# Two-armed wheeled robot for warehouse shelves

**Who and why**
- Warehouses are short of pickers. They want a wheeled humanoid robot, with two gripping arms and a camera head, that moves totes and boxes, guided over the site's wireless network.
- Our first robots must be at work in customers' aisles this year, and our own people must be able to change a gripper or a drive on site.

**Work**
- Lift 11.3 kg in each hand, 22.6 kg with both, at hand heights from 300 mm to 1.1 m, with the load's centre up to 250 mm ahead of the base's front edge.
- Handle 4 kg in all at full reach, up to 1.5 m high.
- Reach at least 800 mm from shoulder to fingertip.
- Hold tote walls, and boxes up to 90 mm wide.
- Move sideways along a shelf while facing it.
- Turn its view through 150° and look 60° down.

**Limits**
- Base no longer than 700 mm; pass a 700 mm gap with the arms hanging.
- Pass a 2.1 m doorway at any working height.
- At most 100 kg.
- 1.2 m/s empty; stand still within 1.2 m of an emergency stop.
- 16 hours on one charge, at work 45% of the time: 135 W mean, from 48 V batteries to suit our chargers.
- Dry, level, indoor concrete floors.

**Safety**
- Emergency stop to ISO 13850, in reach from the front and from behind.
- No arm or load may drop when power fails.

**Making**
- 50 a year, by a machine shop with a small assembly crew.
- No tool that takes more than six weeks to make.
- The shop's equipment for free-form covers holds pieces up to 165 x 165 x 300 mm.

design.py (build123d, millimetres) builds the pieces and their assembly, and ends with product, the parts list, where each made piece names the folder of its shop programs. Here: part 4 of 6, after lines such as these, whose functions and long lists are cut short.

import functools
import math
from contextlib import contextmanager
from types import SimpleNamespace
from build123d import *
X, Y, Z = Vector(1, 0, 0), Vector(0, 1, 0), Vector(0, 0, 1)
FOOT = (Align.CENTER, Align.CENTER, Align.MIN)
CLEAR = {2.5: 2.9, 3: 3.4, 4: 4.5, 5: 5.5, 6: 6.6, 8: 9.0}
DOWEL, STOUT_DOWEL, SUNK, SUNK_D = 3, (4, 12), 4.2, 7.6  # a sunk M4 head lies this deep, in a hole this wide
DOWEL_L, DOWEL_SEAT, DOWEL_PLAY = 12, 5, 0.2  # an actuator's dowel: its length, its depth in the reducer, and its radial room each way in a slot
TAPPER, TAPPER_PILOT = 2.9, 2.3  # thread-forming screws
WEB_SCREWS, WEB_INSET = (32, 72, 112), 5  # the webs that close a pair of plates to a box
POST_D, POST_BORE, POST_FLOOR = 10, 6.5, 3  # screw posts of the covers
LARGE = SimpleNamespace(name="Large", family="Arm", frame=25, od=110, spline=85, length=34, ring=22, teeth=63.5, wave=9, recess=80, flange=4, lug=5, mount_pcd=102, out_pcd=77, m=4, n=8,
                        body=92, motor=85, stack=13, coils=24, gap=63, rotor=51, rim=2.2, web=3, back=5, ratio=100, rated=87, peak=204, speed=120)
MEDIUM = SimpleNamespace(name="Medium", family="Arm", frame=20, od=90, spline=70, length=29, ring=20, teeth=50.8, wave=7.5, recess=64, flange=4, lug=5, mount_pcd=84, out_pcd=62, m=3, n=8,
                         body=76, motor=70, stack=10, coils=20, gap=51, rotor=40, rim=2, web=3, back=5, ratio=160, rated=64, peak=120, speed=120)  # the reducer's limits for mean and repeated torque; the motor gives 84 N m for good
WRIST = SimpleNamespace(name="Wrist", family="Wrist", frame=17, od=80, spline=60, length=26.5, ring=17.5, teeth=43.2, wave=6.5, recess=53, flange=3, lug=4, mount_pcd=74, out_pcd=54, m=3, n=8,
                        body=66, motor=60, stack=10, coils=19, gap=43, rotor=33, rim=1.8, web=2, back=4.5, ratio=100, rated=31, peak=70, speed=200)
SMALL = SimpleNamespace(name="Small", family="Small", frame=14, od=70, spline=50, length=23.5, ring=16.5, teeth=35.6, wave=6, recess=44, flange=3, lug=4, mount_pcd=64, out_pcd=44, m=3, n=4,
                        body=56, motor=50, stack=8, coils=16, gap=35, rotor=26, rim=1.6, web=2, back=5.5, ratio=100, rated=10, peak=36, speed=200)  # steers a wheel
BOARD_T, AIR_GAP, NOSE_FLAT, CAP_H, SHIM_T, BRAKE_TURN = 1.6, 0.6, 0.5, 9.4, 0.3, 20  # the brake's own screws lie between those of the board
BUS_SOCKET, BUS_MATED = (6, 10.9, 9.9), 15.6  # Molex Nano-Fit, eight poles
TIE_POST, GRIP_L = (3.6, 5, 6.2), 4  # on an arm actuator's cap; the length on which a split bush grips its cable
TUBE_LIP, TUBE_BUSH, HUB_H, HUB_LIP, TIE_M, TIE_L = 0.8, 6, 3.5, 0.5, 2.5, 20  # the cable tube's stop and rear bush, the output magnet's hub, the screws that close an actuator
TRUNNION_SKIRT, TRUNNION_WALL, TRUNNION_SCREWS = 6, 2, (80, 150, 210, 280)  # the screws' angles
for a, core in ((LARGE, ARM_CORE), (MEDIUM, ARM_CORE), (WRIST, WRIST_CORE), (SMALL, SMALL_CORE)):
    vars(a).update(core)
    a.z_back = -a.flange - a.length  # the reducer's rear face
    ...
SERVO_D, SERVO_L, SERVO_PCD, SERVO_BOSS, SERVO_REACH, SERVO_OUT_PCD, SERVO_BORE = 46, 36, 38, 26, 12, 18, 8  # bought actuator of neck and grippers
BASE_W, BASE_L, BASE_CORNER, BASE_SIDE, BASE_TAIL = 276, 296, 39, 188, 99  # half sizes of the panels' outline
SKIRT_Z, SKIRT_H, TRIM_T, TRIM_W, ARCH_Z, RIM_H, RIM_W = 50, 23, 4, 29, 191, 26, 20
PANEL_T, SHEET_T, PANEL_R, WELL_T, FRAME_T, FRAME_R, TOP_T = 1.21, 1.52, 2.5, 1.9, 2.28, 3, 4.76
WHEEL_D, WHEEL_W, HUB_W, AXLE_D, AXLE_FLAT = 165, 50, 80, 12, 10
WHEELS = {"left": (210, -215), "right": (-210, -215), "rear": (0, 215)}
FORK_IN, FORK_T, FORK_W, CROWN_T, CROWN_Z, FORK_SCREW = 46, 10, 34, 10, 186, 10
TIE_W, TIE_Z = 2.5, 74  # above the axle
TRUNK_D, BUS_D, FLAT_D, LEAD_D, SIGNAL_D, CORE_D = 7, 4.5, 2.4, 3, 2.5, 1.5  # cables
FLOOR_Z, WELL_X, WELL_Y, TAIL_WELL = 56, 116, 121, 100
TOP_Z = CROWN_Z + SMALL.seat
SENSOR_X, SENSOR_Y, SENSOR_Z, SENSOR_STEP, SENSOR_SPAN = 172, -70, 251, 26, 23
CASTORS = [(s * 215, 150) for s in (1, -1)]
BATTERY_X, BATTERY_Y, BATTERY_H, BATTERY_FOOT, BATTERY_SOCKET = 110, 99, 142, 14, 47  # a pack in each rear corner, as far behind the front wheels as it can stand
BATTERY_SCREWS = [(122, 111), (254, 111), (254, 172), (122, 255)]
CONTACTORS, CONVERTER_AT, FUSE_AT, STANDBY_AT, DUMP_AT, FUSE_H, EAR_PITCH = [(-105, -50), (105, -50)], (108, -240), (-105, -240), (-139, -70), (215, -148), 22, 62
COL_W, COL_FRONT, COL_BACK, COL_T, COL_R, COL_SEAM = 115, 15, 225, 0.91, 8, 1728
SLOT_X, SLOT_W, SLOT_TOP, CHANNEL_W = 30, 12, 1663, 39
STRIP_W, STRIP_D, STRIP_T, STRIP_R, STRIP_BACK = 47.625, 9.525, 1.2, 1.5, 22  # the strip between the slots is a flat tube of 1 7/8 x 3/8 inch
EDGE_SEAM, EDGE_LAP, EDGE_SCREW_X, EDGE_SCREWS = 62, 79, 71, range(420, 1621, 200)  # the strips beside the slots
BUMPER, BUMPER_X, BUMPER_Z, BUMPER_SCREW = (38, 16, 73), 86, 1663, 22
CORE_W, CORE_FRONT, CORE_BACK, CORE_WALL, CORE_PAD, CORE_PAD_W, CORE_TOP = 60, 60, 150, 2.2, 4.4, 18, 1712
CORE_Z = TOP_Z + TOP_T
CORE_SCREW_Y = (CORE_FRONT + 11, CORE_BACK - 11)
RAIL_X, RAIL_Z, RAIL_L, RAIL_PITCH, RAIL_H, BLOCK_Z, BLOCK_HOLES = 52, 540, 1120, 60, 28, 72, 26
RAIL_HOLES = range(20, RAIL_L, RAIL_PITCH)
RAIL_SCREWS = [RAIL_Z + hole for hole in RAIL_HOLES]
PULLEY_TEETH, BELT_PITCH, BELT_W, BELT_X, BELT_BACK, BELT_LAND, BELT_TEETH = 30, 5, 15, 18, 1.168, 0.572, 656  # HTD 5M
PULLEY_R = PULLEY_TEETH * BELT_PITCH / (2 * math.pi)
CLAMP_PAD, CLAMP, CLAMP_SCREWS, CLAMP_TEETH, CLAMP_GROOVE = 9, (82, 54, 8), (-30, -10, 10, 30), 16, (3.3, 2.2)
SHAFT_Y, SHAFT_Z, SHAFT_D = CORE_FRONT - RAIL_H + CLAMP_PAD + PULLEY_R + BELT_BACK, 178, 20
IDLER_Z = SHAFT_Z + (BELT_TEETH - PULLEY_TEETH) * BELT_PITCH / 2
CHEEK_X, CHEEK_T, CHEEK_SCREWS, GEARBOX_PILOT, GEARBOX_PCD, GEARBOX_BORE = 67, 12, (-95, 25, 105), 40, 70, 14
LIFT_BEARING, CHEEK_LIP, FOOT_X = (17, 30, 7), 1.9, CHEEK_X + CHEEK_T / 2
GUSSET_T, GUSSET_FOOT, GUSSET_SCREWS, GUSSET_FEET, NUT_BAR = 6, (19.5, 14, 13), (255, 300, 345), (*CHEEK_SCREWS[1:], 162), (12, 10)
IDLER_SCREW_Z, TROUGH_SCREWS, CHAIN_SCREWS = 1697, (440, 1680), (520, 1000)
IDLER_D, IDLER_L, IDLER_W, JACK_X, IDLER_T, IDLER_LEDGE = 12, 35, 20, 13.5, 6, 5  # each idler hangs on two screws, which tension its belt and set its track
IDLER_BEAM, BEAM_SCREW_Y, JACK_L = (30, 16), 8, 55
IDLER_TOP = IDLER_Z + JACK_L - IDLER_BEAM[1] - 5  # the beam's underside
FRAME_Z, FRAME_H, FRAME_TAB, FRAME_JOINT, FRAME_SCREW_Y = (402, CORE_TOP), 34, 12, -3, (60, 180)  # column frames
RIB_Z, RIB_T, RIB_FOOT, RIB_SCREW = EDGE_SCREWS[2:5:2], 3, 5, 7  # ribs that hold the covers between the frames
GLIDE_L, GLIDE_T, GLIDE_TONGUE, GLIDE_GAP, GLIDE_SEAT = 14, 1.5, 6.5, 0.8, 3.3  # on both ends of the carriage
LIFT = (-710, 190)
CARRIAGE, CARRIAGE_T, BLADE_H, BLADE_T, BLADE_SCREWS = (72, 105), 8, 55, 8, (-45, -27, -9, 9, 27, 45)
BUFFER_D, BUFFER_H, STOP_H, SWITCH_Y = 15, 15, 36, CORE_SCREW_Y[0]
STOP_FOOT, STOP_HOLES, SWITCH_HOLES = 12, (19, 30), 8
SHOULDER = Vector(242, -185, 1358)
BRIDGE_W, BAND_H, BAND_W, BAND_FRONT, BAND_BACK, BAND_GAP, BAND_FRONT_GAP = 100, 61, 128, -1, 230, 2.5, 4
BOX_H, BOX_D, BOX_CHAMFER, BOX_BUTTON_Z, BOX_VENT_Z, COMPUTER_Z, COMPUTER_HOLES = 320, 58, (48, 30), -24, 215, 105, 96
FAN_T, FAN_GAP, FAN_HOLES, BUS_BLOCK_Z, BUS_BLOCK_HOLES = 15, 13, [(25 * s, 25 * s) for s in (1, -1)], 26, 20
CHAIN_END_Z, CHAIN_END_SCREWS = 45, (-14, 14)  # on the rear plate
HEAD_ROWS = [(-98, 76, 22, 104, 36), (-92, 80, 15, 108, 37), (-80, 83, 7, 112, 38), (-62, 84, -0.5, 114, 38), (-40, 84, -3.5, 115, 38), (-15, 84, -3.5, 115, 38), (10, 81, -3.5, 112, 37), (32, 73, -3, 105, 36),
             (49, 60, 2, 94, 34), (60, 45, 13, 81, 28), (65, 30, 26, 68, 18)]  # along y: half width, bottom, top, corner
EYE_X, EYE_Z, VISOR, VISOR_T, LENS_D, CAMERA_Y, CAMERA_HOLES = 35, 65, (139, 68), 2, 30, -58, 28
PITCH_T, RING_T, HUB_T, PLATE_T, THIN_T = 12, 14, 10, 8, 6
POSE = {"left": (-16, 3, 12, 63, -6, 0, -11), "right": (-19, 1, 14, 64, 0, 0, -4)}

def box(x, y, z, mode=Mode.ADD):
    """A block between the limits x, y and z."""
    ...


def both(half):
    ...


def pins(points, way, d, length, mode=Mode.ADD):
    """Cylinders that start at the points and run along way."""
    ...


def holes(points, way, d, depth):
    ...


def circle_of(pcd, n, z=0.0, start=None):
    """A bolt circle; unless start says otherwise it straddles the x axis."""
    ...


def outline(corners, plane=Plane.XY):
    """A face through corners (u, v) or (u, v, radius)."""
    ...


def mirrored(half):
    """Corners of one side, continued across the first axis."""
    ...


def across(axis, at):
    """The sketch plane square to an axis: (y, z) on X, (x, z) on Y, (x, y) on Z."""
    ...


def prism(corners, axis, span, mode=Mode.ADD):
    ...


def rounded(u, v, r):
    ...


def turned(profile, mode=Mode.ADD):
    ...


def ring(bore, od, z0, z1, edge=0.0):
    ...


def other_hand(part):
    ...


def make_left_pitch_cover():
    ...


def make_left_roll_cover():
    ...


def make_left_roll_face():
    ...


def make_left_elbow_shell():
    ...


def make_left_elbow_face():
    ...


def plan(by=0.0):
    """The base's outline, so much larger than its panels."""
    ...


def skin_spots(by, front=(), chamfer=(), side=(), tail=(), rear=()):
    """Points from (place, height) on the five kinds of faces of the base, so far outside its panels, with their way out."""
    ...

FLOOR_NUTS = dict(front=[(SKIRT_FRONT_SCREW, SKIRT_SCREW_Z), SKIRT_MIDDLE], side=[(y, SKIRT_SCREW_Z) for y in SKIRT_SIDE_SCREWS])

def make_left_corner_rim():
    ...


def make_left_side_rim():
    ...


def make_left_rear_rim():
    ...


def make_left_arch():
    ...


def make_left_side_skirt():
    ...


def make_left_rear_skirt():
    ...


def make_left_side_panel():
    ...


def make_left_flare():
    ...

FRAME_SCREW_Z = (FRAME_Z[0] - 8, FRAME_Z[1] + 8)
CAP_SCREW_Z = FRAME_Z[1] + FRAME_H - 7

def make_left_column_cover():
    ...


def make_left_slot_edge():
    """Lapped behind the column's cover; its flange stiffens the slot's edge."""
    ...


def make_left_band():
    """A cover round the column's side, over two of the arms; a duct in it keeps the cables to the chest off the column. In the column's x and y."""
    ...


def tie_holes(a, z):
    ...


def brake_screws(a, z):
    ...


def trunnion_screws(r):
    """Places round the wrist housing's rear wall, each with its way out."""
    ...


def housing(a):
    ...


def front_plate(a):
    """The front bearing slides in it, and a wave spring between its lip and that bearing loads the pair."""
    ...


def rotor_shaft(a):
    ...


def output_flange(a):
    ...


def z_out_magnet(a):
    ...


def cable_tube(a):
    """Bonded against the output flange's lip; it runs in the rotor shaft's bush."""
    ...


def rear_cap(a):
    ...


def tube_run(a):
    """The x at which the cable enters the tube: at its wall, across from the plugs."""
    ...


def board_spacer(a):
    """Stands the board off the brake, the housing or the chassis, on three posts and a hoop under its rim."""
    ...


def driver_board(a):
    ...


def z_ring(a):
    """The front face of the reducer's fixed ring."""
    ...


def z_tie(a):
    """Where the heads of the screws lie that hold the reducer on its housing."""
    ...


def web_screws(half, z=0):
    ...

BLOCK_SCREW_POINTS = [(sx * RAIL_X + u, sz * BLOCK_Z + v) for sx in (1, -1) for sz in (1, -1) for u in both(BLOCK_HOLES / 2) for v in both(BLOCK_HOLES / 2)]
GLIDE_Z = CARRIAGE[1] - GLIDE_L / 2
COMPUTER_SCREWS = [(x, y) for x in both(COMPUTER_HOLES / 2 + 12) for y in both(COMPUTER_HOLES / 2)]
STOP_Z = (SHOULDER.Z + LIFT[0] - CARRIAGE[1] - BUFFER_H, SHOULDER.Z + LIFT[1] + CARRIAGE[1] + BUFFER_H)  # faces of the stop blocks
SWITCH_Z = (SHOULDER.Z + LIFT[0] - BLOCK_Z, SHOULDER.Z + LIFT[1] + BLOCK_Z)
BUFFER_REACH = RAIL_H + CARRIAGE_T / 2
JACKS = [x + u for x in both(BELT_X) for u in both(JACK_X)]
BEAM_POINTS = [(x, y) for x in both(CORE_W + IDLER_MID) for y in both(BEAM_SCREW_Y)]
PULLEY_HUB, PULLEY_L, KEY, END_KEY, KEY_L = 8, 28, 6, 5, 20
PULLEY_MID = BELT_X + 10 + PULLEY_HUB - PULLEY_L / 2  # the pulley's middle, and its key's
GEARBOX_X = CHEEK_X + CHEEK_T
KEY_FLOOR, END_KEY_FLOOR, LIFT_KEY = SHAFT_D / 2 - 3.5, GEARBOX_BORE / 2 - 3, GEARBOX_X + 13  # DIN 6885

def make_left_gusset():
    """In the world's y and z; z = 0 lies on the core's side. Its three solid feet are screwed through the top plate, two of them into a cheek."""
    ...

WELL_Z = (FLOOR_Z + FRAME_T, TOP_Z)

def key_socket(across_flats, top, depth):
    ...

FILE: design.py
def make_cable_tie():
    """Round a fork leg and the hub motor's cable."""
    with BuildPart() as p:
        for grow, mode in ((1, Mode.ADD), (0, Mode.SUBTRACT)):
            half, crest = FORK_W / 2 + grow, -BUS_D - 0.3 - grow
            prism(mirrored([(crest, BUS_D), (-grow, half), (FORK_T + grow, half)]), "Z", both(TIE_W / 2), mode)
        box((2, 7), (FORK_W / 2 + 1, FORK_W / 2 + 4), both(TIE_W / 2 + 1))
    return p.part


def make_dowel(d, length):
    with BuildPart() as p:
        turned([(0, 0), (d / 2, 0, 0.3), (d / 2, length, 0.3), (0, length)])
    return p.part


def make_key(width):
    with BuildPart() as p:
        with BuildSketch():
            SlotOverall(KEY_L, width)
        extrude(amount=width)
    return p.part


# Bought units

def make_hub_axle():
    """With the stator, and at the rear the brake; the axis is z."""
    end = FORK_IN + FORK_T + 12
    with BuildPart() as p:
        turned([(0, -end), (AXLE_D / 2, -end, 0.8), (AXLE_D / 2, -FORK_IN), (10, -FORK_IN), (10, -16), (52, -16), (52, 16), (10, 16), (10, FORK_IN), (AXLE_D / 2, FORK_IN), (AXLE_D / 2, end, 0.8), (0, end)])
        for s in (1, -1):
            for side in (1, -1):
                box(both(10), (side * AXLE_FLAT / 2, side * 10), (s * FORK_IN, s * end), Mode.SUBTRACT)
    return p.part


def make_hub_rotor():
    half = [(10.05, 30), (10.05, HUB_W / 2), (22, HUB_W / 2, 2), (46, 33), (58, 24), (61, 24), (61, 20)]
    with BuildPart() as p:
        turned(mirrored([(53, 18), (44, 27), *half]))
    return p.part


def make_tyre():
    r = WHEEL_D / 2
    with BuildPart() as p:
        revolve(outline(mirrored([(61, WHEEL_W / 2 - 1), (66, WHEEL_W / 2, 10), (r, WHEEL_W / 2 - 1, 13)]), Plane.XZ), Axis.Z)
        for z in both(6):  # tread
            turned([(r - 1.5, z - 0.8), (r + 1, z - 0.8), (r + 1, z + 0.8), (r - 1.5, z + 0.8)], Mode.SUBTRACT)
    return p.part


def make_castor_body():
    """Hangs under the floor, 3 mm off the ground."""
    with BuildPart() as p:
        turned([(0, 12), (4, 12, 0.6), (4, 0), (15, 0, 1), (15, -22), (19, -24), (19, -45, 2), (0, -45)])
        with Locations((0, 0, 3 + 12.5 - FLOOR_Z)):
            Sphere(12.55, mode=Mode.SUBTRACT)
    return p.part


def make_castor_ball():
    with BuildPart() as p:
        Sphere(12.5)
    return p.part


@functools.cache
def make_battery():
    """The left pack, in the base's x and y; its feet stand it over the castor's nut."""
    (side, corner), tail = plan(-10)[2], (BASE_L - BASE_SIDE) / (BASE_W - BASE_TAIL)
    with BuildPart() as p:
        prism([(BATTERY_X, BATTERY_Y, 6), (side, BATTERY_Y, 6), (side, corner, 6), (BATTERY_X, corner + (side - BATTERY_X) * tail, 6)], "Z", (BATTERY_FOOT, BATTERY_FOOT + BATTERY_H))
        pins([(x, y, 0) for x, y in BATTERY_SCREWS], Z, 18, BATTERY_FOOT)
        holes([(x, y, 0) for x, y in BATTERY_SCREWS], Z, 5, 10)
        box((BATTERY_X + 10, BATTERY_X + 80), (BATTERY_Y - 8, BATTERY_Y), (BATTERY_SOCKET - 16, BATTERY_SOCKET + 16))  # power and charge sockets
    return p.part


def eared_box(w, d, h):
    with BuildPart() as p:
        prism(rounded(both(w / 2), both(d / 2), 3), "Z", (0, h))
        prism(rounded(both(8), both(EAR_PITCH / 2 + 6), 4), "Z", (0, 3))
        holes([(0, y, 0) for y in both(EAR_PITCH / 2)], Z, CLEAR[4], 3)
    return p.part


def make_range_sensor():
    """Behind its panel, which lies on z = 0; the lens looks along +z."""
    with BuildPart() as p:
        prism(rounded((-10, SENSOR_STEP + 6), both(17), 3), "Z", (-9, 0))
        pins([(0, 0, 0)], Z, 11.6, PANEL_T)
        holes([(SENSOR_STEP, y, 0) for y in both(SENSOR_SPAN / 2)], -Z, 4, 8)
    return p.part


def panel_part(hole, head, rise, depth):
    """Socket or switch in a round panel hole, with its flange on z = 0."""
    with BuildPart() as p:
        turned([(0, -depth), (hole / 2 - 1, -depth, 0.5), (hole / 2 - 1, -12), (hole / 2, -12), (hole / 2, 0), (head / 2, 0), (head / 2, rise, 0.8), (0, rise)])
    return p.part


# The stop button, from its data sheet
EMERGENCY_STOP_D = 16  # threaded body in the hole
EMERGENCY_STOP_COLLAR = 20  # collar diameter
EMERGENCY_STOP_COLLAR_H = 5  # collar height
EMERGENCY_STOP_HEAD = 30  # mushroom head diameter
EMERGENCY_STOP_HEAD_H = 14  # head height
EMERGENCY_STOP_RISE = 27  # head's top above the panel, without a key
EMERGENCY_STOP_TRAVEL = 4  # travel to the latch
EMERGENCY_STOP_KEY_D = 0  # lock barrel in the head, 0 for twist release
EMERGENCY_STOP_PANEL = 2  # panel thickness that it is drawn for
EMERGENCY_STOP_MAX_PANEL = 3.5  # thickest panel
EMERGENCY_STOP_NUT = 20  # fixing ring diameter
EMERGENCY_STOP_NUT_H = 4  # fixing ring height
EMERGENCY_STOP_DEEP = 28  # depth behind the panel's front, without solder tabs
EMERGENCY_STOP_BLOCK_W = 8.8  # width of one contact block
EMERGENCY_STOP_BLOCK_L = 17.8  # length of the contact blocks
EMERGENCY_STOP_BLOCKS = 2  # contact blocks side by side
EMERGENCY_STOP_SCREW = 0  # head of a terminal screw, turned from behind (0: solder tabs)
EMERGENCY_STOP_TERM_W = 2.8  # solder tab's width (0: screw terminals)
EMERGENCY_STOP_TERM_T = 0.5  # solder tab's thickness
EMERGENCY_STOP_TERM_L = 6  # solder tab's length


def make_emergency_stop_body():
    with BuildPart() as body:
        Cylinder(EMERGENCY_STOP_COLLAR / 2, EMERGENCY_STOP_COLLAR_H, align=(Align.CENTER, Align.CENTER, Align.MIN))
        fillet(body.edges().group_by(Axis.Z)[-1], 1.2)
        Cylinder(EMERGENCY_STOP_D / 2, EMERGENCY_STOP_MAX_PANEL + EMERGENCY_STOP_NUT_H + 2, rotation=(180, 0, 0), align=(Align.CENTER, Align.CENTER, Align.MIN))
        with Locations((0, 0, EMERGENCY_STOP_COLLAR_H)):
            Cylinder(0.41 * EMERGENCY_STOP_D + 0.15, 2 * EMERGENCY_STOP_TRAVEL + 2, mode=Mode.SUBTRACT)  # the head's stem slides here
    return body.part


def make_emergency_stop_head():
    with BuildPart() as head:
        with Locations((0, 0, EMERGENCY_STOP_RISE - EMERGENCY_STOP_HEAD_H / 2)):
            Cylinder(EMERGENCY_STOP_HEAD / 2, EMERGENCY_STOP_HEAD_H)
        fillet(head.edges().group_by(Axis.Z)[-1], 0.5 * EMERGENCY_STOP_HEAD_H)
        fillet(head.edges().group_by(Axis.Z)[0], 1.5)
        with Locations((0, 0, EMERGENCY_STOP_COLLAR_H - 0.8)):
            Cylinder(0.41 * EMERGENCY_STOP_D, EMERGENCY_STOP_RISE - EMERGENCY_STOP_COLLAR_H - 2, align=(Align.CENTER, Align.CENTER, Align.MIN))
        if EMERGENCY_STOP_KEY_D:
            with Locations((0, 0, EMERGENCY_STOP_RISE - 1)):
                Cylinder(EMERGENCY_STOP_KEY_D / 2, 5, align=(Align.CENTER, Align.CENTER, Align.MIN))
            with Locations((0, 0, EMERGENCY_STOP_RISE + 4)):
                Box(2, 0.55 * EMERGENCY_STOP_KEY_D, 6, mode=Mode.SUBTRACT)  # keyway
        else:
            with BuildSketch(Plane.XY.offset(EMERGENCY_STOP_RISE)):  # arrows that show the way to turn
                for a in (0, 120, 240):
                    SlotArc(CenterArc((0, 0), 0.19 * EMERGENCY_STOP_HEAD, a, 60), 0.035 * EMERGENCY_STOP_HEAD)
                    with Locations(Location((0.19 * EMERGENCY_STOP_HEAD * math.cos(math.radians(a)), 0.19 * EMERGENCY_STOP_HEAD * math.sin(math.radians(a)), 0), (0, 0, a + 30))):
                        RegularPolygon(0.07 * EMERGENCY_STOP_HEAD, 3)
            extrude(amount=-0.7, mode=Mode.SUBTRACT)
    return head.part


def make_emergency_stop_nut():
    with BuildPart() as nut:
        with Locations((0, 0, -EMERGENCY_STOP_PANEL - EMERGENCY_STOP_NUT_H / 2)):
            Cylinder(EMERGENCY_STOP_NUT / 2, EMERGENCY_STOP_NUT_H)
            with PolarLocations(EMERGENCY_STOP_NUT / 2, 12):
                Cylinder(0.05 * EMERGENCY_STOP_NUT, EMERGENCY_STOP_NUT_H, mode=Mode.SUBTRACT)
            Cylinder(EMERGENCY_STOP_D / 2, EMERGENCY_STOP_NUT_H, mode=Mode.SUBTRACT)
    return nut.part


def make_emergency_stop_contacts():
    top = -EMERGENCY_STOP_MAX_PANEL - EMERGENCY_STOP_NUT_H - 2
    with BuildPart() as contacts:
        with Locations((0, 0, top - 3)):
            Box(EMERGENCY_STOP_COLLAR, EMERGENCY_STOP_COLLAR, 6)  # coupling on the body's end
        fillet(contacts.edges().filter_by(Axis.Z), 2)
        with Locations((0, 0, (top - 6 - EMERGENCY_STOP_DEEP) / 2)):
            with GridLocations(EMERGENCY_STOP_BLOCK_W, 0, EMERGENCY_STOP_BLOCKS, 1):
                Box(EMERGENCY_STOP_BLOCK_W - 0.3, EMERGENCY_STOP_BLOCK_L, EMERGENCY_STOP_DEEP + top - 6)
        if EMERGENCY_STOP_SCREW:
            with GridLocations(EMERGENCY_STOP_BLOCK_W, EMERGENCY_STOP_BLOCK_L, EMERGENCY_STOP_BLOCKS, 2):
                with Locations((0, 0, 8 - EMERGENCY_STOP_DEEP)):
                    Box(4.5, 12, 4.5, mode=Mode.SUBTRACT)  # the wire goes in at the block's end
            with GridLocations(EMERGENCY_STOP_BLOCK_W, EMERGENCY_STOP_BLOCK_L - 10, EMERGENCY_STOP_BLOCKS, 2):
                with Locations((0, 0, -EMERGENCY_STOP_DEEP)):
                    Cylinder(EMERGENCY_STOP_SCREW / 2 + 0.5, 6, mode=Mode.SUBTRACT)
                with Locations((0, 0, 2.2 - EMERGENCY_STOP_DEEP)):
                    Cylinder(EMERGENCY_STOP_SCREW / 2, 2.4)  # terminal screw, sunk
                with Locations((0, 0, 1 - EMERGENCY_STOP_DEEP)):
                    Box(EMERGENCY_STOP_SCREW, 1, 1.6, mode=Mode.SUBTRACT)
        else:
            with Locations((0, 0, -EMERGENCY_STOP_DEEP - EMERGENCY_STOP_TERM_L / 2)):
                with GridLocations(EMERGENCY_STOP_BLOCK_W, EMERGENCY_STOP_BLOCK_L - 1.6 * EMERGENCY_STOP_TERM_W, EMERGENCY_STOP_BLOCKS, 2):
                    Box(EMERGENCY_STOP_TERM_W, EMERGENCY_STOP_TERM_T, EMERGENCY_STOP_TERM_L)
    return contacts.part


def make_lift_motor():
    """Gearbox, servo, brake and encoder; the flange lies on z = 0."""
    with BuildPart() as p:
        prism(rounded(both(30), both(30), 5), "Z", (0, 12))
        pins([(0, 0, 12)], Z, 60, 46)
        prism(rounded(both(30), both(30), 8), "Z", (58, 160))
        pins([(0, 0, 160)], Z, 52, 20)
        pins([(0, 0, 0)], -Z, GEARBOX_PILOT, 3)
        holes([(0, 0, -3)], Z, 25.1, 31.05)
        holes(circle_of(GEARBOX_PCD, 4), Z, 5, 10)
    return p.part


def make_lift_motor_output():
    with BuildPart() as p:
        pins([(0, 0, -3)], Z, 25, 31)
        holes([(0, 0, -3)], Z, GEARBOX_BORE, 29)
        box((0, GEARBOX_BORE / 2 + 2.3), both(END_KEY / 2), (-3, 26), Mode.SUBTRACT)
    return p.part


def toothed(z):
    """A pulley's teeth between two flanges."""
    tip = PULLEY_R - BELT_LAND
    with BuildSketch(Plane.XY.offset(z + 1.5)) as teeth:
        Circle(tip)
        with PolarLocations(tip, PULLEY_TEETH):
            Rectangle(2 * 2.16, 3.2, mode=Mode.SUBTRACT)
    extrude(teeth.sketch, IDLER_W - 3)
    pins([(0, 0, z), (0, 0, z + IDLER_W - 1.5)], Z, 51, 1.5)


def make_pulley():
    with BuildPart() as p:
        toothed(PULLEY_HUB)
        pins([(0, 0, 0)], Z, 36, PULLEY_HUB)
        holes([(0, 0, 0)], Z, SHAFT_D, PULLEY_L)
        box((0, SHAFT_D / 2 + 2.8), both(KEY / 2), (0, PULLEY_L), Mode.SUBTRACT)
        holes([(0, 0, PULLEY_HUB / 2)], -X, 5, 19)
    return p.part


def make_idler_pulley():
    """With the outer rings of its two bearings."""
    with BuildPart() as p:
        toothed(-IDLER_W / 2)
        holes([(0, 0, -IDLER_W / 2)], Z, 17.1, IDLER_W)
    return p.part


def make_idler_hub():
    with BuildPart() as p:
        ring(IDLER_D, 17, *both(JACK_X - 2.1))
    return p.part


def make_set_screw(m, length):
    with BuildPart() as p:
        turned([(0, -length), (m / 2, -length, 0.12 * m), (m / 2, 0), (0, 0)])
        key_socket({2: 0.9, 5: 2.5}[m], 0, m / 2)
    return p.part


def make_belt():
    span = IDLER_Z - SHAFT_Z
    with BuildPart() as p:
        with BuildSketch(Plane.XY.offset(-BELT_W / 2)), Locations((span / 2, 0)):
            SlotCenterToCenter(span, 2 * (PULLEY_R + BELT_BACK))
            SlotCenterToCenter(span, 2 * (PULLEY_R - BELT_LAND), mode=Mode.SUBTRACT)
        extrude(amount=BELT_W)
    return p.part


def make_rail():
    with BuildPart() as p:
        prism([(c[1], c[0]) for c in mirrored([(0, 7.5), (6, 7.5), (8, 5.5), (10, 5.5), (12, 7.5), (15, 7.5)])], "X", (0, RAIL_L))
        places = [(x, 0, 15) for x in RAIL_HOLES]
        holes(places, -Z, 4.5, 15)
        holes(places, -Z, 7.5, 5.3)
    return p.part


def make_rail_block():
    with BuildPart() as p:
        box(both(19.7), both(17), (4.3, RAIL_H))
        box(both(30.7), both(16.5), (4.3, RAIL_H - 1))
        prism([(c[1], c[0]) for c in mirrored([(0, 7.55), (6, 7.55), (8, 5.55), (10, 5.55), (12, 7.55), (15.05, 7.55)])], "X", both(40), Mode.SUBTRACT)
        holes([(x, y, RAIL_H) for x in both(BLOCK_HOLES / 2) for y in both(BLOCK_HOLES / 2)], -Z, 4, 5)
    return p.part


def make_buffer():
    with BuildPart() as p:
        turned([(0, -10), (2, -10, 0.4), (2, 0), (BUFFER_D / 2, 0), (BUFFER_D / 2, BUFFER_H, 1.5), (0, BUFFER_H)])
    return p.part


def make_limit_switch():
    with BuildPart() as p:
        box(both(13), (CORE_FRONT - 2.5 - SWITCH_Y, 8), (0, 8))
        holes([(x, 0, 0) for x in both(SWITCH_HOLES)], Z, CLEAR[3], 8)
    return p.part


CHAIN_Z, CHAIN_LINK, CHAIN_W, CHAIN_H, CHAIN_R = (500, 1500), 20, 22, 17, 28  # its foot and the middle of its bend


def make_cable_chain():
    # screwed to the trough, its last link clipped into the end bracket on the carriage; its bend rolls at half the lift's speed, from 1145 to 1595 over the stroke
    (z0, z1), mid, end = CHAIN_Z, CHAIN_H / 2 + CHAIN_R, SHOULDER.Z + CHAIN_END_Z - 5
    with BuildPart() as p:
        for wall, side, mode in ((0, 0, Mode.ADD), (2, 3, Mode.SUBTRACT)):
            outer, inner = CHAIN_R + CHAIN_H / 2 - wall, CHAIN_R - CHAIN_H / 2 + wall
            with BuildSketch(across("X", side - CHAIN_W)) as run:
                with BuildLine():
                    Polyline((mid - outer, z1), (mid - outer, z0), (mid - inner, z0), (mid - inner, z1))
                    Polyline((mid + outer, z1), (mid + outer, end), (mid + inner, end), (mid + inner, z1))
                    for r in (outer, inner):
                        ThreePointArc((mid - r, z1), (mid, z1 + r), (mid + r, z1))
                make_face()
            extrude(run.sketch, 2 * (CHAIN_W - side), dir=X, mode=mode)
        with Locations(*[(0, CHAIN_H - 1, z) for z in range(z0 + CHAIN_LINK, z1, CHAIN_LINK)]):
            Box(2 * CHAIN_W - 6, 2, 9, mode=Mode.SUBTRACT)
        holes([(0, 0, z) for z in CHAIN_SCREWS], Y, CLEAR[4], 2)
    return p.part


def make_chain_end():
    """Its foot lies on the rear plate"""
    with BuildPart() as p:
        box(both(CHAIN_W), (-5, 15), (0, BAND_BACK - CORE_BACK - COL_T - CHAIN_H - 2 * CHAIN_R))
        holes([(x, 0, 0) for x in CHAIN_END_SCREWS], Z, 3, 5)
    return p.part


def make_computer():
    with BuildPart() as p:
        prism(rounded(both(54), both(54), 5), "Z", (0, 26))
        prism(rounded(both(COMPUTER_HOLES / 2 + 17), both(54), 3), "Z", (0, 2))
        with Locations((0, 0, 26)), GridLocations(8, 1, 13, 1):
            Box(2, 100, 14, align=FOOT)
        holes([(x, y, 0) for x, y in COMPUTER_SCREWS], Z, CLEAR[3], 2)
    return p.part


def make_fan():
    with BuildPart() as p:
        prism(rounded(both(30), both(30), 4), "Z", (0, FAN_T))
        holes([(0, 0, 0)], Z, 57, FAN_T)
        pins([(0, 0, 0)], Z, 26, FAN_T)
        with Locations((0, 0, 7.5)), PolarLocations(20.5, 7):
            Box(17, 12, 1, rotation=(40, 0, 0))
        holes([(x, s * y, 0) for x, y in FAN_HOLES for s in (1, -1)], Z, 4.3, FAN_T)
    return p.part


def make_camera():
    reach = CAMERA_Y - HEAD_ROWS[0][0]
    with BuildPart() as p:
        prism(rounded(both(17), both(17), 2), "Z", (0, 14))
        revolve(outline([(0, 14), (9, 14), (9, reach - 12), (LENS_D / 2, reach - 9), (LENS_D / 2, reach + 0.5, 6), (0, reach + 3)], Plane.XZ), Axis.Z)
        holes([(u, u, 0) for u in both(CAMERA_HOLES / 2)], Z, 2.5, 7)
    return p.part


def make_bus_block():
    with BuildPart() as p:
        box(both(15), both(26), (0, 4))
        box(both(15), both(14), (0, 18))
        holes([(0, y, 0) for y in both(BUS_BLOCK_HOLES)], Z, CLEAR[4], 4)
    return p.part


# Pieces in several sizes, and those of the right side

def make_small_housing():
    return housing(SMALL)


def make_small_rotor_shaft():
    return rotor_shaft(SMALL)


def make_small_front_plate():
    return front_plate(SMALL)


def make_small_output_flange():
    return output_flange(SMALL)


def make_small_cable_tube():
    return cable_tube(SMALL)


def make_small_board_spacer():
    return board_spacer(SMALL)


def make_small_driver_board():
    return driver_board(SMALL)


def make_small_cap():
    return rear_cap(SMALL)


def make_wrist_housing():
    return housing(WRIST)


def make_wrist_rotor_shaft():
    return rotor_shaft(WRIST)


def make_wrist_front_plate():
    return front_plate(WRIST)


def make_wrist_output_flange():
    return output_flange(WRIST)


def make_wrist_cable_tube():
    return cable_tube(WRIST)


def make_wrist_board_spacer():
    return board_spacer(WRIST)


def make_wrist_driver_board():
    return driver_board(WRIST)


def make_wrist_cap():
    return rear_cap(WRIST)


def make_right_gusset():
    return other_hand(make_left_gusset())


def make_right_slot_edge():
    return other_hand(make_left_slot_edge())


def make_right_battery():
    return other_hand(make_battery())


def make_right_column_cover():
    return other_hand(make_left_column_cover())


def make_arm_board_spacer():
    return board_spacer(LARGE)


def make_arm_driver_board():
    return driver_board(LARGE)


def make_right_side_panel():
    return other_hand(make_left_side_panel())


def make_right_flare():
    return other_hand(make_left_flare())


def make_right_corner_rim():
    return other_hand(make_left_corner_rim())


def make_right_side_rim():
    return other_hand(make_left_side_rim())


def make_right_rear_rim():
    return other_hand(make_left_rear_rim())


def make_right_arch():
    return other_hand(make_left_arch())


def make_right_side_skirt():
    return other_hand(make_left_side_skirt())


def make_right_rear_skirt():
    return other_hand(make_left_rear_skirt())


def make_right_band():
    return other_hand(make_left_band())


def make_large_housing():
    return housing(LARGE)


def make_large_rotor_shaft():
    return rotor_shaft(LARGE)


def make_large_front_plate():
    return front_plate(LARGE)


def make_large_output_flange():
    return output_flange(LARGE)


def make_large_cable_tube():
    return cable_tube(LARGE)


def make_large_cap():
    return rear_cap(LARGE)


def make_medium_housing():
    return housing(MEDIUM)


def make_medium_rotor_shaft():
    return rotor_shaft(MEDIUM)


def make_medium_front_plate():
    return front_plate(MEDIUM)


def make_medium_output_flange():
    return output_flange(MEDIUM)


def make_medium_cable_tube():
    return cable_tube(MEDIUM)


def make_medium_cap():
    return rear_cap(MEDIUM)


def make_right_roll_face():
    return other_hand(make_left_roll_face())


def make_right_roll_cover():
    return other_hand(make_left_roll_cover())


def make_right_pitch_cover():
    return other_hand(make_left_pitch_cover())


def make_right_elbow_face():
    return other_hand(make_left_elbow_face())


def make_right_elbow_shell():
    return other_hand(make_left_elbow_shell())


# The product, copy by copy, in its order of assembly

places, bodies, steps = {}, {"base": []}, [[]]
joins, joints, couples, drives, stops, tools, wheels = [], [], [], [], [], [], []
frames, named = {}, {}
WORLD = Location()
LENGTHS = (5, 6, 8, 10, 12, 16, 20, 25, 30, 35)


def at(frame, origin, z=Z, x=None, side=1):
    """A place in a frame; on the right side its origin and axes are mirrored."""
    origin, z, x = (Vector(v.X * side, v.Y, v.Z) for v in (Vector(origin), z, x or (Y if abs(z.X) > 0.99 else X if abs(z.X) < 0.01 else Z)))
    return frame * Plane(origin, x_dir=x, z_dir=z).location


def point(frame, p):
    return [round(v, 3) for v in (frame * Pos(*p)).position]


def way(frame, v=Z):
    return [round(c, 6) for c in (frame * Pos(*v)).position - frame.position]


def put(piece, body, place):
    places.setdefault(piece, []).append(place)
    copy = f"{piece}-{len(places[piece])}"
    bodies.setdefault(body, []).append(copy)
    return copy


def step(copies, direction, travel=60, then=None):
    """then: a second move, further out."""
    moves = {"path": [[round(v * travel, 3) for v in direction], list(then)]} if then else {"from": list(direction), "travel": travel}
    steps[-1].append({"put": list(copies), **moves})


def fit(piece, body, place, comes=Z, travel=60, then=None):
    """Puts one copy, which comes from a direction of its own coordinates."""
    copy = put(piece, body, place)
    step([copy], way(place, comes), travel, then and way(place, then))
    return copy


def unit(place, *parts, comes=Z, travel=60):
    """Puts the pieces of one bought unit together."""
    copies = [put(piece, body, place) for piece, body in parts]
    step(copies, way(place, comes), travel)
    return copies


@contextmanager
def aside(name, direction, travel=100, then=None):
    steps.append([])
    yield
    inner = steps.pop()
    steps[-1].append({"group": name, "steps": inner})
    step([f"@{name}"], direction, travel, then)


def bonded(parts, body, place, comes, travel=60, then=None, joint=Z):
    """A cover printed in two parts; the second is glued on from the direction joint."""
    with aside(f"{parts[0].lower()} {len(joins)}", way(place, comes), travel, then and way(place, then)):
        joins.append([fit(parts[0], body, place), fit(parts[1], body, place, joint), "glue"])


def screws(piece, body, frame, points, out, side=1, travel=None):
    """Screws with their heads on the points."""
    spots = [at(frame, p, out, side=side) for p in points]
    step([put(piece, body, spot) for spot in spots], way(spots[0]), travel or float(piece.rpartition("x")[2]) + 12)


def cap(m, length):
    return f"Cap screw M{m}x{length}"


def button(m, length):
    return f"Button screw M{m}x{length}"


SHORTEST_TAPPER, SHORT_TAPPER, LONG_TAPPER, LONGEST_TAPPER = (f"Tapping screw {TAPPER}x{length}" for length in (6.5, 9.5, 13, 22))


def cover_screws(body, frame, points, out, side=1, piece=cap(3, 8)):
    screws(piece, body, frame, [Vector(p) + out * POST_FLOOR for p in points], out, side, 110)


def hinge(name, on, moves, place, axis, limits=None):
    joints.append({"name": name, "type": "hinge", "on": on, "moves": moves, "at": point(place, (0, 0, 0)), "axis": list(axis), **({"range": list(limits)} if limits else {})})


def bearing(kind, place, fixed, turning, comes=Z):
    return unit(place, (f"Bearing {kind} outer ring", fixed), (f"Bearing {kind} inner ring", turning), comes=comes)


def mouth(a):
    """Where a bus plug's cable leaves it."""
    return a.socket_x, a.z_board - BUS_MATED


def socket_places(a, board):
    return [board * Pos(a.socket_x, y, BOARD_T) for y in a.sockets or (0,)]


def board_with_sockets(a, name, body, place):
    """The board's parts look along the place's z."""
    with aside(f"{name} driver", way(place)):
        board = fit(f"{a.family} driver board", body, place)
        sockets = [fit("Flat socket" if a is WRIST else "Bus socket", body, spot) for spot in socket_places(a, place)]
        shoes = [fit("Lead shoe", body, place * Pos(0, 0, BOARD_T))] if a is WRIST else []
    joins.extend([part, board, "solder"] for part in sockets + shoes)
    return sockets


def plug_in(a, sockets, body, board):
    for socket, spot in zip(sockets, socket_places(a, board)):
        plug = fit("Flat plug", body, spot, X, 6, Z * 25) if a is WRIST else fit("Bus plug", body, spot, travel=20)
        joins.append([plug, socket, "snap"])


def tie(piece, body, place, to):
    copy = put(piece, body, place)
    steps[-1].append({"put": [copy], "in_place": "tied"})
    joins.append([copy, to, "tie"])

def actuator(a, name, fixed, case_body, out, out_body, axis, trunnion=False):
    """Builds one actuator aside, closed so that it can be run on the bench, and screws it to its link."""
    rotor_body, size = f"{name} rotor", a.name
    up, board = lambda z, frame=fixed: frame * Pos(0, 0, z), at(fixed, (0, 0, a.z_board + BOARD_T), -Z, X)
    with aside(f"{name} actuator", way(fixed)):
        case = fit(f"{size} housing", case_body, fixed)
        rear = bearing(a.kind, up(a.z_rear_bearing), case_body, rotor_body)
        stack, _ = unit(fixed, (f"{size} stator", case_body), (f"{size} windings", case_body))
        with aside(f"{name} rotor", way(fixed)):
            shaft = fit(f"{size} rotor shaft", rotor_body, fixed)
            steady = fit(f"{a.bore_size} tube bush", rotor_body, up(a.z_magnet), -Z)
            magnets = fit(f"{size} rotor", rotor_body, fixed)
        front = bearing(a.kind, up(a.z_front_bearing), case_body, rotor_body)
        fit(f"{a.family} wave spring", case_body, up(a.z_spring))
        fit(f"{a.family} spring shim", case_body, up(a.z_spring + a.spring[3]))
        fit(f"{size} front plate", case_body, fixed)
        fit(f"{size} O-ring", case_body, up(a.z_back - 0.4))
        wave = fit(f"{size} wave generator", rotor_body, fixed)
        reducer = [put(f"{size} reducer ring", case_body, fixed), put(f"{size} reducer seal", case_body, fixed), put(f"{size} reducer output", out_body, out)]
        step(reducer, way(fixed))
        screws(cap(TIE_M, TIE_L), case_body, fixed, tie_holes(a, z_tie(a)), Z)
        dowel = fit("Dowel", out_body, out * Pos(-a.out_pcd / 2, 0, -a.flange - DOWEL_SEAT))  # slid in and bonded with retaining compound
        with aside(f"{name} flange", way(fixed), 110):
            flange = fit(f"{size} output flange", out_body, out)
            tube = fit(f"{size} cable tube", out_body, out, -Z)
            bush = fit(f"{a.family} cable bush", out_body, up(TUBE_LIP, out))
        if a.brake:
            unit(up(a.z_rear), (f"{a.brake_name} body", case_body), (f"{a.brake_name} disc", rotor_body), comes=-Z)
            screws(cap(a.board_m, a.brake_screw), case_body, fixed, brake_screws(a, a.z_rear - a.brake_foot), -Z)
        fast = fit(f"{a.family} motor magnet", rotor_body, up(a.z_magnet), -Z)
        fit(f"{a.family} board spacer", case_body, at(fixed, (0, 0, a.z_rear - a.brake), -Z, X))
        sockets = board_with_sockets(a, name, case_body, board)
        hub = up(z_out_magnet(a) - HUB_H)
        fit(f"{a.bore_size} output magnet", out_body, hub, -Z)
        screws("Hub set screw", out_body, hub, [(0, a.tube / 2 + 2.98, HUB_H / 2)], Y, travel=40)
        if trunnion:
            screws(cap(a.board_m, 16), case_body, fixed, circle_of(a.board_pcd, 3, a.z_board, 60), -Z)
        else:
            lid = fit(f"{size} cap", case_body, fixed, -Z)
            screws(cap(a.board_m, a.board_screw), case_body, fixed, circle_of(a.board_pcd, 3, a.z_end + a.well, 60), -Z)
    screws(cap(a.m, {"Large": 35, "Medium": 30}.get(size, 25)), case_body, fixed, circle_of(a.mount_pcd, a.n, z_ring(a)), Z, travel=100 if a is MEDIUM else None)
    if trunnion:
        fit("Trunnion cap", case_body, fixed, -Z)
        for spot, outward in trunnion_screws(a.body / 2 + TRUNNION_WALL):
            step([put(cap(2.5, 6), case_body, fixed * Plane(spot, x_dir=Z, z_dir=outward).location)], way(fixed, outward), 18)
    plug_in(a, sockets, case_body, board)
    if a.family == "Arm":
        tie("Cap tie", case_body, fixed * Pos(tube_run(a), 0, a.z_end - TIE_POST[2] / 2), lid)
    joins.extend([[stack, case, "glue"], [magnets, shaft, "glue"], [wave, shaft, "glue"], [fast, shaft, "glue"], [tube, flange, "glue"], [bush, flange, "glue" if a is SMALL else "press"], [dowel, reducer[2], "glue"],
                  [steady, shaft, "press"], [front[1], shaft, "press"], [rear[1], shaft, "press"]])
    hinge(rotor_body, case_body, rotor_body, up(a.z_stack), axis)
    couples.append({"follows": rotor_body, "drive": name, "ratio": (a.ratio + 1) * (-1 if trunnion else 1), "between": [wave, reducer[0 if trunnion else 2]], "unit": True})  # the flexspline stands, so one more than its ratio
    drives.append({"joint": name, "by": [stack, magnets], "rated": a.rated, "peak": a.peak, "speed": a.speed, "brake": bool(a.brake)})
    frames[name] = (a, fixed, case_body, out, out_body)


def output_screws(a, body, out, t, travel=None):
    length = max(n for n in LENGTHS if n - t - a.flange <= 9)
    screws(cap(a.m, length), body, out, circle_of(a.out_pcd, a.n, t), Z, travel=travel)


def webs(piece, body, plates, half):
    for s in (1, -1):
        fit(piece, body, at(plates[1], (0, s * (half - WEB_INSET) + PLATE_T / 2, 0), -Y, X), Z * -s, 20)
    screws(cap(4, 16), body, plates[0], web_screws(half), Z)
    screws(cap(4, 16), body, plates[1], web_screws(half, -PLATE_T), -Z)


def lock_nuts(m, points, out):
    """Each on a washer."""
    for piece, lift in ((f"Washer M{m}", 0), (f"Lock nut M{m}", 1.6)):
        step([put(piece, "base", at(WORLD, Vector(p) + out * lift, out)) for p in points], out, 20)


def clinch(sheet, body, frame, points, inward, side=1):
    """Nuts pressed into a sheet from its far face, on which the points lie."""
    nuts = [put("Clinch nut", body, at(frame, p, inward, side=side)) for p in points]
    step(nuts, way(at(frame, points[0], inward, side=side)), 8)
    joins.extend([nut, sheet, "press"] for nut in nuts)


def skin_nuts(sheet, spots, depth, sides=(1, -1)):
    for s in sides:
        for points, out in skin_spots(-depth, **spots):
            clinch(sheet, "base", WORLD, [p for p in points if p[0] or s > 0], -out, s)


def servo_screws(body, place, z, start=None, piece=button(3, 10)):
    screws(piece, body, place, circle_of(SERVO_PCD, 4, z, start), Z)


def pulleys(body, shaft):
    for z in both(PULLEY_MID):
        fit("Key", body, at(shaft, (KEY_FLOOR, 0, z), X, Z))
    copies = []
    for s in (1, -1):
        place = at(shaft, (0, 0, s * (PULLEY_MID + PULLEY_L / 2)), Z * -s, X)
        copies.append(fit("Pulley", body, place, -Z))
        screws("Set screw", body, place, [(-SHAFT_D / 2 - 8 + 0.01, 0, PULLEY_HUB / 2)], -X, travel=20)
    return copies


def panel_mount(piece, nut, body, place, t):
    copy = fit(piece, body, place)
    fit(nut, body, at(place, (0, 0, -t), -Z))
    return copy


def stop_button(cover, place):
    joins.append([fit("Button plate", "carriage", place), cover, "glue"])
    unit(place, ("Stop button", "carriage"), ("Stop button head", "carriage"))
    for piece in ("Stop button nut", "Stop button contacts"):
        fit(piece, "carriage", place, -Z)


def build_chassis():
    floor = fit("Floor", "base", WORLD)
    skin_nuts(floor, FLOOR_NUTS, PANEL_T + FRAME_T)
    mid = sum(WELL_Z) / 2
    walls = [fit("Front well", "base", Pos(0, 0, mid)), fit("Front well", "base", Pos(0, 0, mid) * Rot(0, 180, 0), -Z), fit("Rear well", "base", WORLD)]
    top = fit("Top plate", "base", WORLD)
    joins.extend([wall, plate, "weld"] for wall in walls for plate in (floor, top))  # TIG stitches
    for x, y in CASTORS:
        step([put("Castor body", "base", Pos(x, y, FLOOR_Z)), put("Castor ball", "base", Pos(x, y, 15.5))], -Z)
        fit("Nut M8", "base", Pos(x, y, WELL_Z[0]))
    shaft = at(WORLD, (0, SHAFT_Y, SHAFT_Z), X, Z)
    with aside("lift drive", X):
        spindle = fit("Lift shaft", "lift shaft", shaft)
        named["pulleys"] = pulleys("lift shaft", shaft)
        fit("Drive cheek", "base", at(WORLD, (CHEEK_X, 0, 0), X, Y))
        for s, seat in ((1, CHEEK_X + CHEEK_LIP), (-1, CHEEK_X)):
            joins.append([bearing("6903", at(shaft, (0, 0, s * seat), Z * s), "base", "lift shaft")[1], spindle, "press"])
        fit("Bearing cheek", "base", at(WORLD, (-CHEEK_X - CHEEK_T, 0, 0), X, Y), -Z)
        fit("End key", "lift shaft", at(shaft, (END_KEY_FLOOR, 0, LIFT_KEY), X, Z))
        motor = unit(shaft * Pos(0, 0, GEARBOX_X), ("Lift motor", "base"), ("Lift motor output", "lift shaft"))
        screws(cap(5, 20), "base", shaft, circle_of(GEARBOX_PCD, 4, CHEEK_X), -Z)
    screws(cap(6, 16), "base", WORLD, [(x, CHEEK_SCREWS[0], CORE_Z) for x in both(FOOT_X)], Z)
    for s, piece in ((1, "Battery"), (-1, "Right battery")):
        fit(piece, "base", Pos(0, 0, WELL_Z[0]), Z, 24, X * s * 200)
        screws(cap(5, 10), "base", WORLD, [(x, y, FLOOR_Z) for x, y in BATTERY_SCREWS], -Z, s)
    hinge("lift shaft", "base", "lift shaft", shaft, X)
    drives.append({"joint": "lift", "by": motor, "rated": 700, "peak": 1400, "speed": 500, "brake": True})  # 1.27 N m x 15 x 0.88 on the pulleys' radius
    for name, (x, y) in WHEELS.items():
        fork, wheel, top = f"{name} fork", f"{name} wheel", at(WORLD, (x, y, CROWN_Z), -Z, X)
        actuator(SMALL, f"{name} steering", top, "base", top, fork, Z)
        with aside(fork, -Z):
            fit("Fork crown", fork, top)
            legs = [fit("Fork leg", fork, at(WORLD, (x + s * FORK_IN, y, WHEEL_D / 2), X * s, Z), -X) for s in (1, -1)]
            screws(cap(5, 16), fork, top, [(s * (FORK_IN + FORK_T / 2), v, 0) for s in (1, -1) for v in both(FORK_SCREW)], -Z)
        output_screws(SMALL, fork, top, CROWN_T)
        axle = at(WORLD, (x, y, WHEEL_D / 2), X, Z)
        braked = name == "rear"  # a brake on a front wheel would throw the robot forward
        motor = ("Braked motor axle", "Braked motor rotor", "Rear tyre") if braked else ("Hub motor axle", "Hub motor rotor", "Tyre")
        parts = unit(axle, *zip(motor, (fork, wheel, wheel)), comes=-X)
        for s in (1, -1):
            step([put("Nut M12", fork, at(axle, (0, 0, s * (FORK_IN + FORK_T)), Z * s))], X * s, 12, Z * -60)
        tie("Cable tie", fork, Pos(x + FORK_IN, y, WHEEL_D / 2 + TIE_Z), legs[0])
        hinge(f"{name} steering", "base", fork, top, Z, both(180))
        hinge(wheel, fork, wheel, axle, X)
        drives.append({"joint": wheel, "by": parts[:2], "rated": 6, "peak": 18, "speed": 972, "brake": braked})
        wheels.append([wheel, parts[2]])


def build_column():
    with aside("column core", Z):
        fit("Column core", "base", WORLD)
        for s, side in ((1, "Left"), (-1, "Right")):
            fit(f"{side} gusset", "base", at(WORLD, (s * CORE_W, 0, 0), X * s, Y * s))
            for y in CORE_SCREW_Y:  # held through the core's open end until the lowest screw has started
                fit("Nut bar", "base", at(WORLD, (CORE_W - CORE_PAD, y, 0), -X, Z, s), -X, 160)
                screws(cap(6, 20), "base", WORLD, [(CORE_W + GUSSET_T, y, z) for z in GUSSET_SCREWS], X, s)
    screws(cap(6, 30), "base", WORLD, [(x, y, CORE_Z + GUSSET_FOOT[1]) for x in both(FOOT_X) for y in GUSSET_FEET], Z)
    lock_nuts(6, [(x, GUSSET_FEET[-1], TOP_Z) for x in both(FOOT_X)], -Z)

    def cover_frame(place):
        bonded(("Wide column frame", "Narrow column frame"), "base", place, Z * way(place)[2], joint=-X)
        screws(cap(4, 10), "base", place, [(x, CORE_BACK + 5, -FRAME_TAB) for x in both(RAIL_X - 2)], Y)

    cover_frame(Pos(0, 0, FRAME_Z[0]) * Rot(0, 180, 0))
    for x in both(RAIL_X):
        rail = [put("Rail", "base", at(WORLD, (x, CORE_FRONT, RAIL_Z), -Y, Z))]
        blocks = [put("Rail block", "carriage", at(WORLD, (x, CORE_FRONT, SHOULDER.Z + z), -Y, Z)) for z in both(BLOCK_Z)]
        step(rail + blocks, -Y)
        hidden = [z for z in RAIL_SCREWS if abs(abs(z - SHOULDER.Z) - BLOCK_Z) < 35]
        for heights in ([z for z in RAIL_SCREWS if z not in hidden], hidden):
            screws(cap(4, 16), "base", WORLD, [(x, CORE_FRONT - 9.7, z) for z in heights], -Y)
        steps[-1][-1]["aside"] = {block: [0, 0, shift] for block, shift in zip(blocks, both(2 * RAIL_PITCH))}
    buffers = []
    for z, sense in zip(STOP_Z, (-1, 1)):
        for x in both(RAIL_X):
            block = at(WORLD, (x, CORE_FRONT, z), X * -sense, -Y)
            with aside(f"stop {len(buffers) + 1}", -Y):
                fit("Stop block", "base", block)
                buffers.append(fit("Buffer", "base", at(block, (BUFFER_REACH, 0, 0), -Y)))
            screws(cap(4, 16), "base", block, [(STOP_FOOT, y, 0) for y in STOP_HOLES], X)
    for z in SWITCH_Z:
        switch = at(WORLD, (-CORE_W, SWITCH_Y, z), -X, Z)
        fit("Limit switch", "base", switch)
        screws(cap(3, 12), "base", switch, [(x, 0, 8) for x in both(SWITCH_HOLES)], Z)
    for s, piece in ((1, "Idler cheek"), (-1, "Right idler cheek")):
        fit(piece, "base", at(WORLD, (s * CORE_W, 0, 0), X * s, Y * s))
        screws(cap(4, 10), "base", WORLD, [(CORE_W + IDLER_T, y, IDLER_SCREW_Z) for y in CORE_SCREW_Y], X, s)
    beam, idlers = Pos(0, SHAFT_Y, IDLER_TOP), {}
    with aside("idlers", Z):  # once the belts are in, the screws draw each idler up until its belt pulls 700 N in each run
        fit("Idler beam", "base", beam)
        screws(cap(4, JACK_L), "base", beam, [(x, 0, IDLER_BEAM[1]) for x in JACKS], Z)
        step([put("Nut M4", "base", at(beam, (x, 0, 0), -Z)) for x in both(max(JACKS))], -Z)
        for s, name in ((1, "left idler"), (-1, "right idler")):
            axle = at(WORLD, (s * BELT_X, SHAFT_Y, IDLER_Z), X, Z)
            with aside(name, -Z, 30):
                fit("Idler shaft", "base", axle)
                idlers[name] = unit(axle, ("Idler hub", "base"), ("Idler pulley", name))[1]
            hinge(name, "base", name, axle, X)
    screws(cap(4, 25), "base", beam, [(x, y, IDLER_BEAM[1]) for x, y in BEAM_POINTS], Z)
    back = at(WORLD, (0, CORE_FRONT - RAIL_H, SHOULDER.Z), -Y, X)
    with aside("carriage", -Y):
        plate = fit("Carriage plate", "carriage", back)
        for x in both(SLOT_X):
            fit("Carriage blade", "carriage", at(WORLD, (x - BLADE_T / 2, 0, SHOULDER.Z), X, Y), -X)
        screws(cap(4, 16), "carriage", back, [(x, y, 0) for x in both(SLOT_X) for y in BLADE_SCREWS], -Z)
        fit("Belt pad", "carriage", back * Pos(0, 0, -CLAMP_PAD), -Z)
        clamp = fit("Belt clamp", "carriage", at(back, (0, 0, -CLAMP_PAD - BELT_BACK - BELT_LAND), -Z, X))
        screws(cap(4, 25), "carriage", back, [(0, y, CARRIAGE_T - SUNK) for y in CLAMP_SCREWS], Z)
    screws(cap(4, 8), "carriage", back, [(x, y, CARRIAGE_T - SUNK) for x, y in BLOCK_SCREW_POINTS], Z)
    for y in both(GLIDE_Z):
        glide = back * Pos(0, y, CARRIAGE_T)
        fit("Slot glide", "carriage", glide)
        screws(cap(3, 10), "carriage", glide, [(x, 0, GLIDE_SEAT) for x in both(SLOT_X)], Z)
    belts = [put("Belt", "base", at(WORLD, (s * BELT_X, SHAFT_Y, SHAFT_Z), X, Z)) for s in (1, -1)]
    steps[-1].append({"put": belts, "in_place": "threaded"})
    cover_frame(Pos(0, 0, FRAME_Z[1]))
    joints.append({"name": "lift", "type": "slide", "on": "base", "moves": "carriage", "at": [0, CORE_FRONT - RAIL_H / 2, SHOULDER.Z], "axis": [0, 0, 1], "range": list(LIFT),
                   "after": {f"{side} shoulder pitch": 100 for side in POSE}})
    stops.extend({"joint": "lift", "at": end, "between": [plate, buffer]} for end, buffer in zip(LIFT, buffers[::2]))
    couples.append({"follows": "lift shaft", "drive": "lift", "ratio": -180 / math.pi / PULLEY_R, "between": [named["pulleys"][0], clamp], "belt": belts[0]})
    couples.extend({"follows": name, "drive": "lift shaft", "between": [idler, pulley], "belt": belt} for (name, idler), pulley, belt in zip(idlers.items(), named["pulleys"], belts))
    fit("Chain trough", "base", WORLD, Y)
    screws(button(4, 6), "base", WORLD, [(0, CORE_BACK + COL_T, z) for z in TROUGH_SCREWS], Y)
    chain = Pos(0, CORE_BACK + COL_T, 0)
    fit("Cable chain", "base", chain, Y)
    screws(button(4, 8), "base", chain, [(0, 2, z) for z in CHAIN_SCREWS], Y)
    for s, side in ((1, "Left"), (-1, "Right")):
        for z in RIB_Z:
            rib = at(WORLD, (0, 0, z), Z * s, X * s)
            fit("Column rib", "base", rib, X)
            screws(cap(4, 10), "base", rib, [(RAIL_X - 2, CORE_BACK + RIB_FOOT, u) for u in both(RIB_SCREW)], Y)
        fit(f"{side} slot edge", "base", WORLD, -Y, 20, X * s * 120)
        fit(f"{side} column cover", "base", WORLD, X * s, 100)
        screws(SHORTEST_TAPPER, "base", WORLD, [(EDGE_SCREW_X, COL_FRONT, z) for z in EDGE_SCREWS], -Y, s)
        screws(SHORT_TAPPER, "base", WORLD, [(COL_W, y, z) for y in FRAME_SCREW_Y for z in FRAME_SCREW_Z], X, s)
        bumper = at(WORLD, (s * BUMPER_X, COL_FRONT, BUMPER_Z), -Y, X)
        fit("Lift bumper", "base", bumper)
        cover_screws("base", bumper, [(0, y, 0) for y in both(BUMPER_SCREW)], Z, piece=SHORT_TAPPER)
    fit("Centre strip", "base", WORLD, -Y)
    screws(SHORT_TAPPER, "base", WORLD, [(0, STRIP_BACK - STRIP_T, z) for z in FRAME_SCREW_Z], -Y, travel=30)
    fit("Slot head", "base", WORLD, -Y)
    fit("Column cap", "base", WORLD)
    screws(LONG_TAPPER, "base", WORLD, [(0, COL_FRONT + 0.1, CAP_SCREW_Z)], -Y)
    for s in (1, -1):
        screws(SHORT_TAPPER, "base", WORLD, [(COL_W - 0.1, y, CAP_SCREW_Z) for y in FRAME_SCREW_Y], X, s)


def skin_screws(s, **spots):
    for points, out in skin_spots(TRIM_T, **spots):
        screws(button(3, 10), "base", WORLD, points, out, s)


def range_sensor(place, wall=PANEL_T):
    fit("Range sensor", "base", place, -Z)
    screws(button(4, 8), "base", place, [(SENSOR_STEP, y, wall) for y in both(SENSOR_SPAN / 2)], Z)
